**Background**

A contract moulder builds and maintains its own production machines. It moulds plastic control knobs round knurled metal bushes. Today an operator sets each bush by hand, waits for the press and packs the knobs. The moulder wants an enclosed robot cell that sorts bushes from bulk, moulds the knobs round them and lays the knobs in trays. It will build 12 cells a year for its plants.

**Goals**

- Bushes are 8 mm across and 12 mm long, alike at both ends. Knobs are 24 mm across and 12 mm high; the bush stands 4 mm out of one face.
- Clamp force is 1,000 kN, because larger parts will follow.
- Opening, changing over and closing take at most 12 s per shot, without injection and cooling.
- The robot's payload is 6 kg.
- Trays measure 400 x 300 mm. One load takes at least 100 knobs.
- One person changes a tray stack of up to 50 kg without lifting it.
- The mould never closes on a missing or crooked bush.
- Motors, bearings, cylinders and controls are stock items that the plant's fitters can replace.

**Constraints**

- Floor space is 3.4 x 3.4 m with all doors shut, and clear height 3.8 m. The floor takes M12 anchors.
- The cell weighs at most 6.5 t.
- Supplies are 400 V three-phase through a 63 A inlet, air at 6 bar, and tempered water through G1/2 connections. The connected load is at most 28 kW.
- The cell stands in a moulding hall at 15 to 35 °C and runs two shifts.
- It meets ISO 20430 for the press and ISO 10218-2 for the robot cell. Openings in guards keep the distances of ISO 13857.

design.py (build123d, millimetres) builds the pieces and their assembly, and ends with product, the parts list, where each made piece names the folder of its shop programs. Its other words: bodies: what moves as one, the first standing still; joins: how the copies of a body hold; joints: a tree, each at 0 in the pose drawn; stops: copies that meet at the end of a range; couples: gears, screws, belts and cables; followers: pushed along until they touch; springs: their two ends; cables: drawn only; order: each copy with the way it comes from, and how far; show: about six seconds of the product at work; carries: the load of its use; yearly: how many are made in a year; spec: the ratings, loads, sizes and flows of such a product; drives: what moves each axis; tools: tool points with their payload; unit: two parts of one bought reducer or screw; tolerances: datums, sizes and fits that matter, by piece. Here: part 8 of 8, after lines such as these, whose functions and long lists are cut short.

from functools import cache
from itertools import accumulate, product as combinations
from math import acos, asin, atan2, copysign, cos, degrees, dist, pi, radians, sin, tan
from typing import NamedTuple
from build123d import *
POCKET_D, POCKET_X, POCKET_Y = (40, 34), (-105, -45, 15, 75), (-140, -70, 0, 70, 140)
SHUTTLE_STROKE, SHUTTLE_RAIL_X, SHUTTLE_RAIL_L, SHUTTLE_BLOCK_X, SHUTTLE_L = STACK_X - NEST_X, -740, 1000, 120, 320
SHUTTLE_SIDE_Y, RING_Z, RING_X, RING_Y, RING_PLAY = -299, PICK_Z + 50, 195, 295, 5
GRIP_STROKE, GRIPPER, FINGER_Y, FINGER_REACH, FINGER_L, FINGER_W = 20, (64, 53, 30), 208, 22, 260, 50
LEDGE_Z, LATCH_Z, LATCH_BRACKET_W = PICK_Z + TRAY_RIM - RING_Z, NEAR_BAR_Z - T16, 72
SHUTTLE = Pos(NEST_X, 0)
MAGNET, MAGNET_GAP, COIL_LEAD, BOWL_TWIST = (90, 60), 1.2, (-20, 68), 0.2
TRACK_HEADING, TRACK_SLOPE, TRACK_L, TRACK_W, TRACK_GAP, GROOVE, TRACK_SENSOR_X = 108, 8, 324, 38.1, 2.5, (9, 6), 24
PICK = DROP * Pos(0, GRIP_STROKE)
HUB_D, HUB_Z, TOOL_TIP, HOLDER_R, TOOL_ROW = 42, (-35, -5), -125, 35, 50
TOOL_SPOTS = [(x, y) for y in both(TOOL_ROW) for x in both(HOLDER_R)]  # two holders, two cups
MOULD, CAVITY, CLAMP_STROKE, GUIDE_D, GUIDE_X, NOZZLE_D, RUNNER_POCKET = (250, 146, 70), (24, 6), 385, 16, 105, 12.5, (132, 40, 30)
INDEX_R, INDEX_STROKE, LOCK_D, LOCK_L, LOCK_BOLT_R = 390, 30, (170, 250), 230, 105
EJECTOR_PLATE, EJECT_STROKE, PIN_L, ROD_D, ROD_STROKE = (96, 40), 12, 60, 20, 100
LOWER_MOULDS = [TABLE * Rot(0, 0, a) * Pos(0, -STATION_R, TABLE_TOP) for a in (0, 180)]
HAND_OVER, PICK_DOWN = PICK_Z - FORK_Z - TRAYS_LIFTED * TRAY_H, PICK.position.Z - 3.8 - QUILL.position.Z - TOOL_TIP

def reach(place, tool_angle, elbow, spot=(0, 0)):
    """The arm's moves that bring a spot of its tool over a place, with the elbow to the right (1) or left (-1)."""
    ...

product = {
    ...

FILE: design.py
    # The mass is an estimate: 680 kg for the cell, and 4,500 kg for a press of 100 t.
    "spec": {"grams": 5180000, "volts": 400, "watts": 28000},
    "show": [
        # Takes an insert from the escapement with each holder
        {"move": reach(PICK, 360 + TRACK_HEADING, -1, TOOL_SPOTS[0]), "seconds": 0.25},
        {"move": {"J3": PICK_DOWN, "bowl": BOWL_TWIST}, "seconds": 0.15},
        {"move": {"J3": 0, "bowl": 0}, "seconds": 0.15},
        {"move": {**reach(PICK, 270 + TRACK_HEADING, -1, TOOL_SPOTS[1]), "escapement": GRIP_STROKE}, "seconds": 0.2},
        {"move": {"escapement": 0}, "seconds": 0.2},
        {"move": {"J3": PICK_DOWN}, "seconds": 0.15},
        {"move": {"J3": 0}, "seconds": 0.15},
        # Takes the ejected mouldings with its cups, steps aside, and sets the inserts
        {"move": {**reach(LOWER_MOULDS[1], 360, -1, (0, TOOL_ROW)), "index pin": INDEX_STROKE}, "seconds": 0.5},
        {"move": {"ejector": ROD_STROKE, "J3": -4}, "seconds": 0.4},
        {"move": {"ejector": 0, "J3": 0}, "seconds": 0.4},
        {"move": reach(LOWER_MOULDS[1], 360, -1, (0, -TOOL_ROW)), "seconds": 0.15},
        {"move": {"J3": -20}, "seconds": 0.15},
        {"move": {"J3": 0, "index pin": 0}, "seconds": 0.2},
        # Changes its elbow over, and lays the mouldings in the tray's innermost row while the table turns
        {"move": reach(LOWER_MOULDS[1], 450, 1), "seconds": 0.4},
        {"move": reach(SHUTTLE * Pos(-POCKET_X[0], sum(POCKET_Y[:2]) / 2), 270, 1, (0, TOOL_ROW)), "seconds": 0.5},
        {"move": {"J3": -66, "table": 18}, "seconds": 0.25},
        {"move": {"J3": 0, "table": 36}, "seconds": 0.25},
        # The full tray goes back on the stack and up to the latches, and the press closes
        {"move": {"table": 180, "shuttle": SHUTTLE_STROKE, "lift": 200, "injector": 40}, "seconds": 2},
        {"move": {"clamp": -120, "index pin": INDEX_STROKE, "lift": HAND_OVER}, "seconds": 0.5},
        {"move": {"clamp": -170, "near finger": GRIP_STROKE, "far finger": GRIP_STROKE}, "seconds": 0.2},
        {"move": {"clamp": -320, "lift": HAND_OVER + LATCH_Z - RING_Z, "tray": LATCH_Z - RING_Z}, "seconds": 0.6},
        {"move": {"clamp": -CLAMP_STROKE, "injector": 0, "near latch": -GRIP_STROKE, "far latch": -GRIP_STROKE}, "seconds": 0.4},
    ],
}
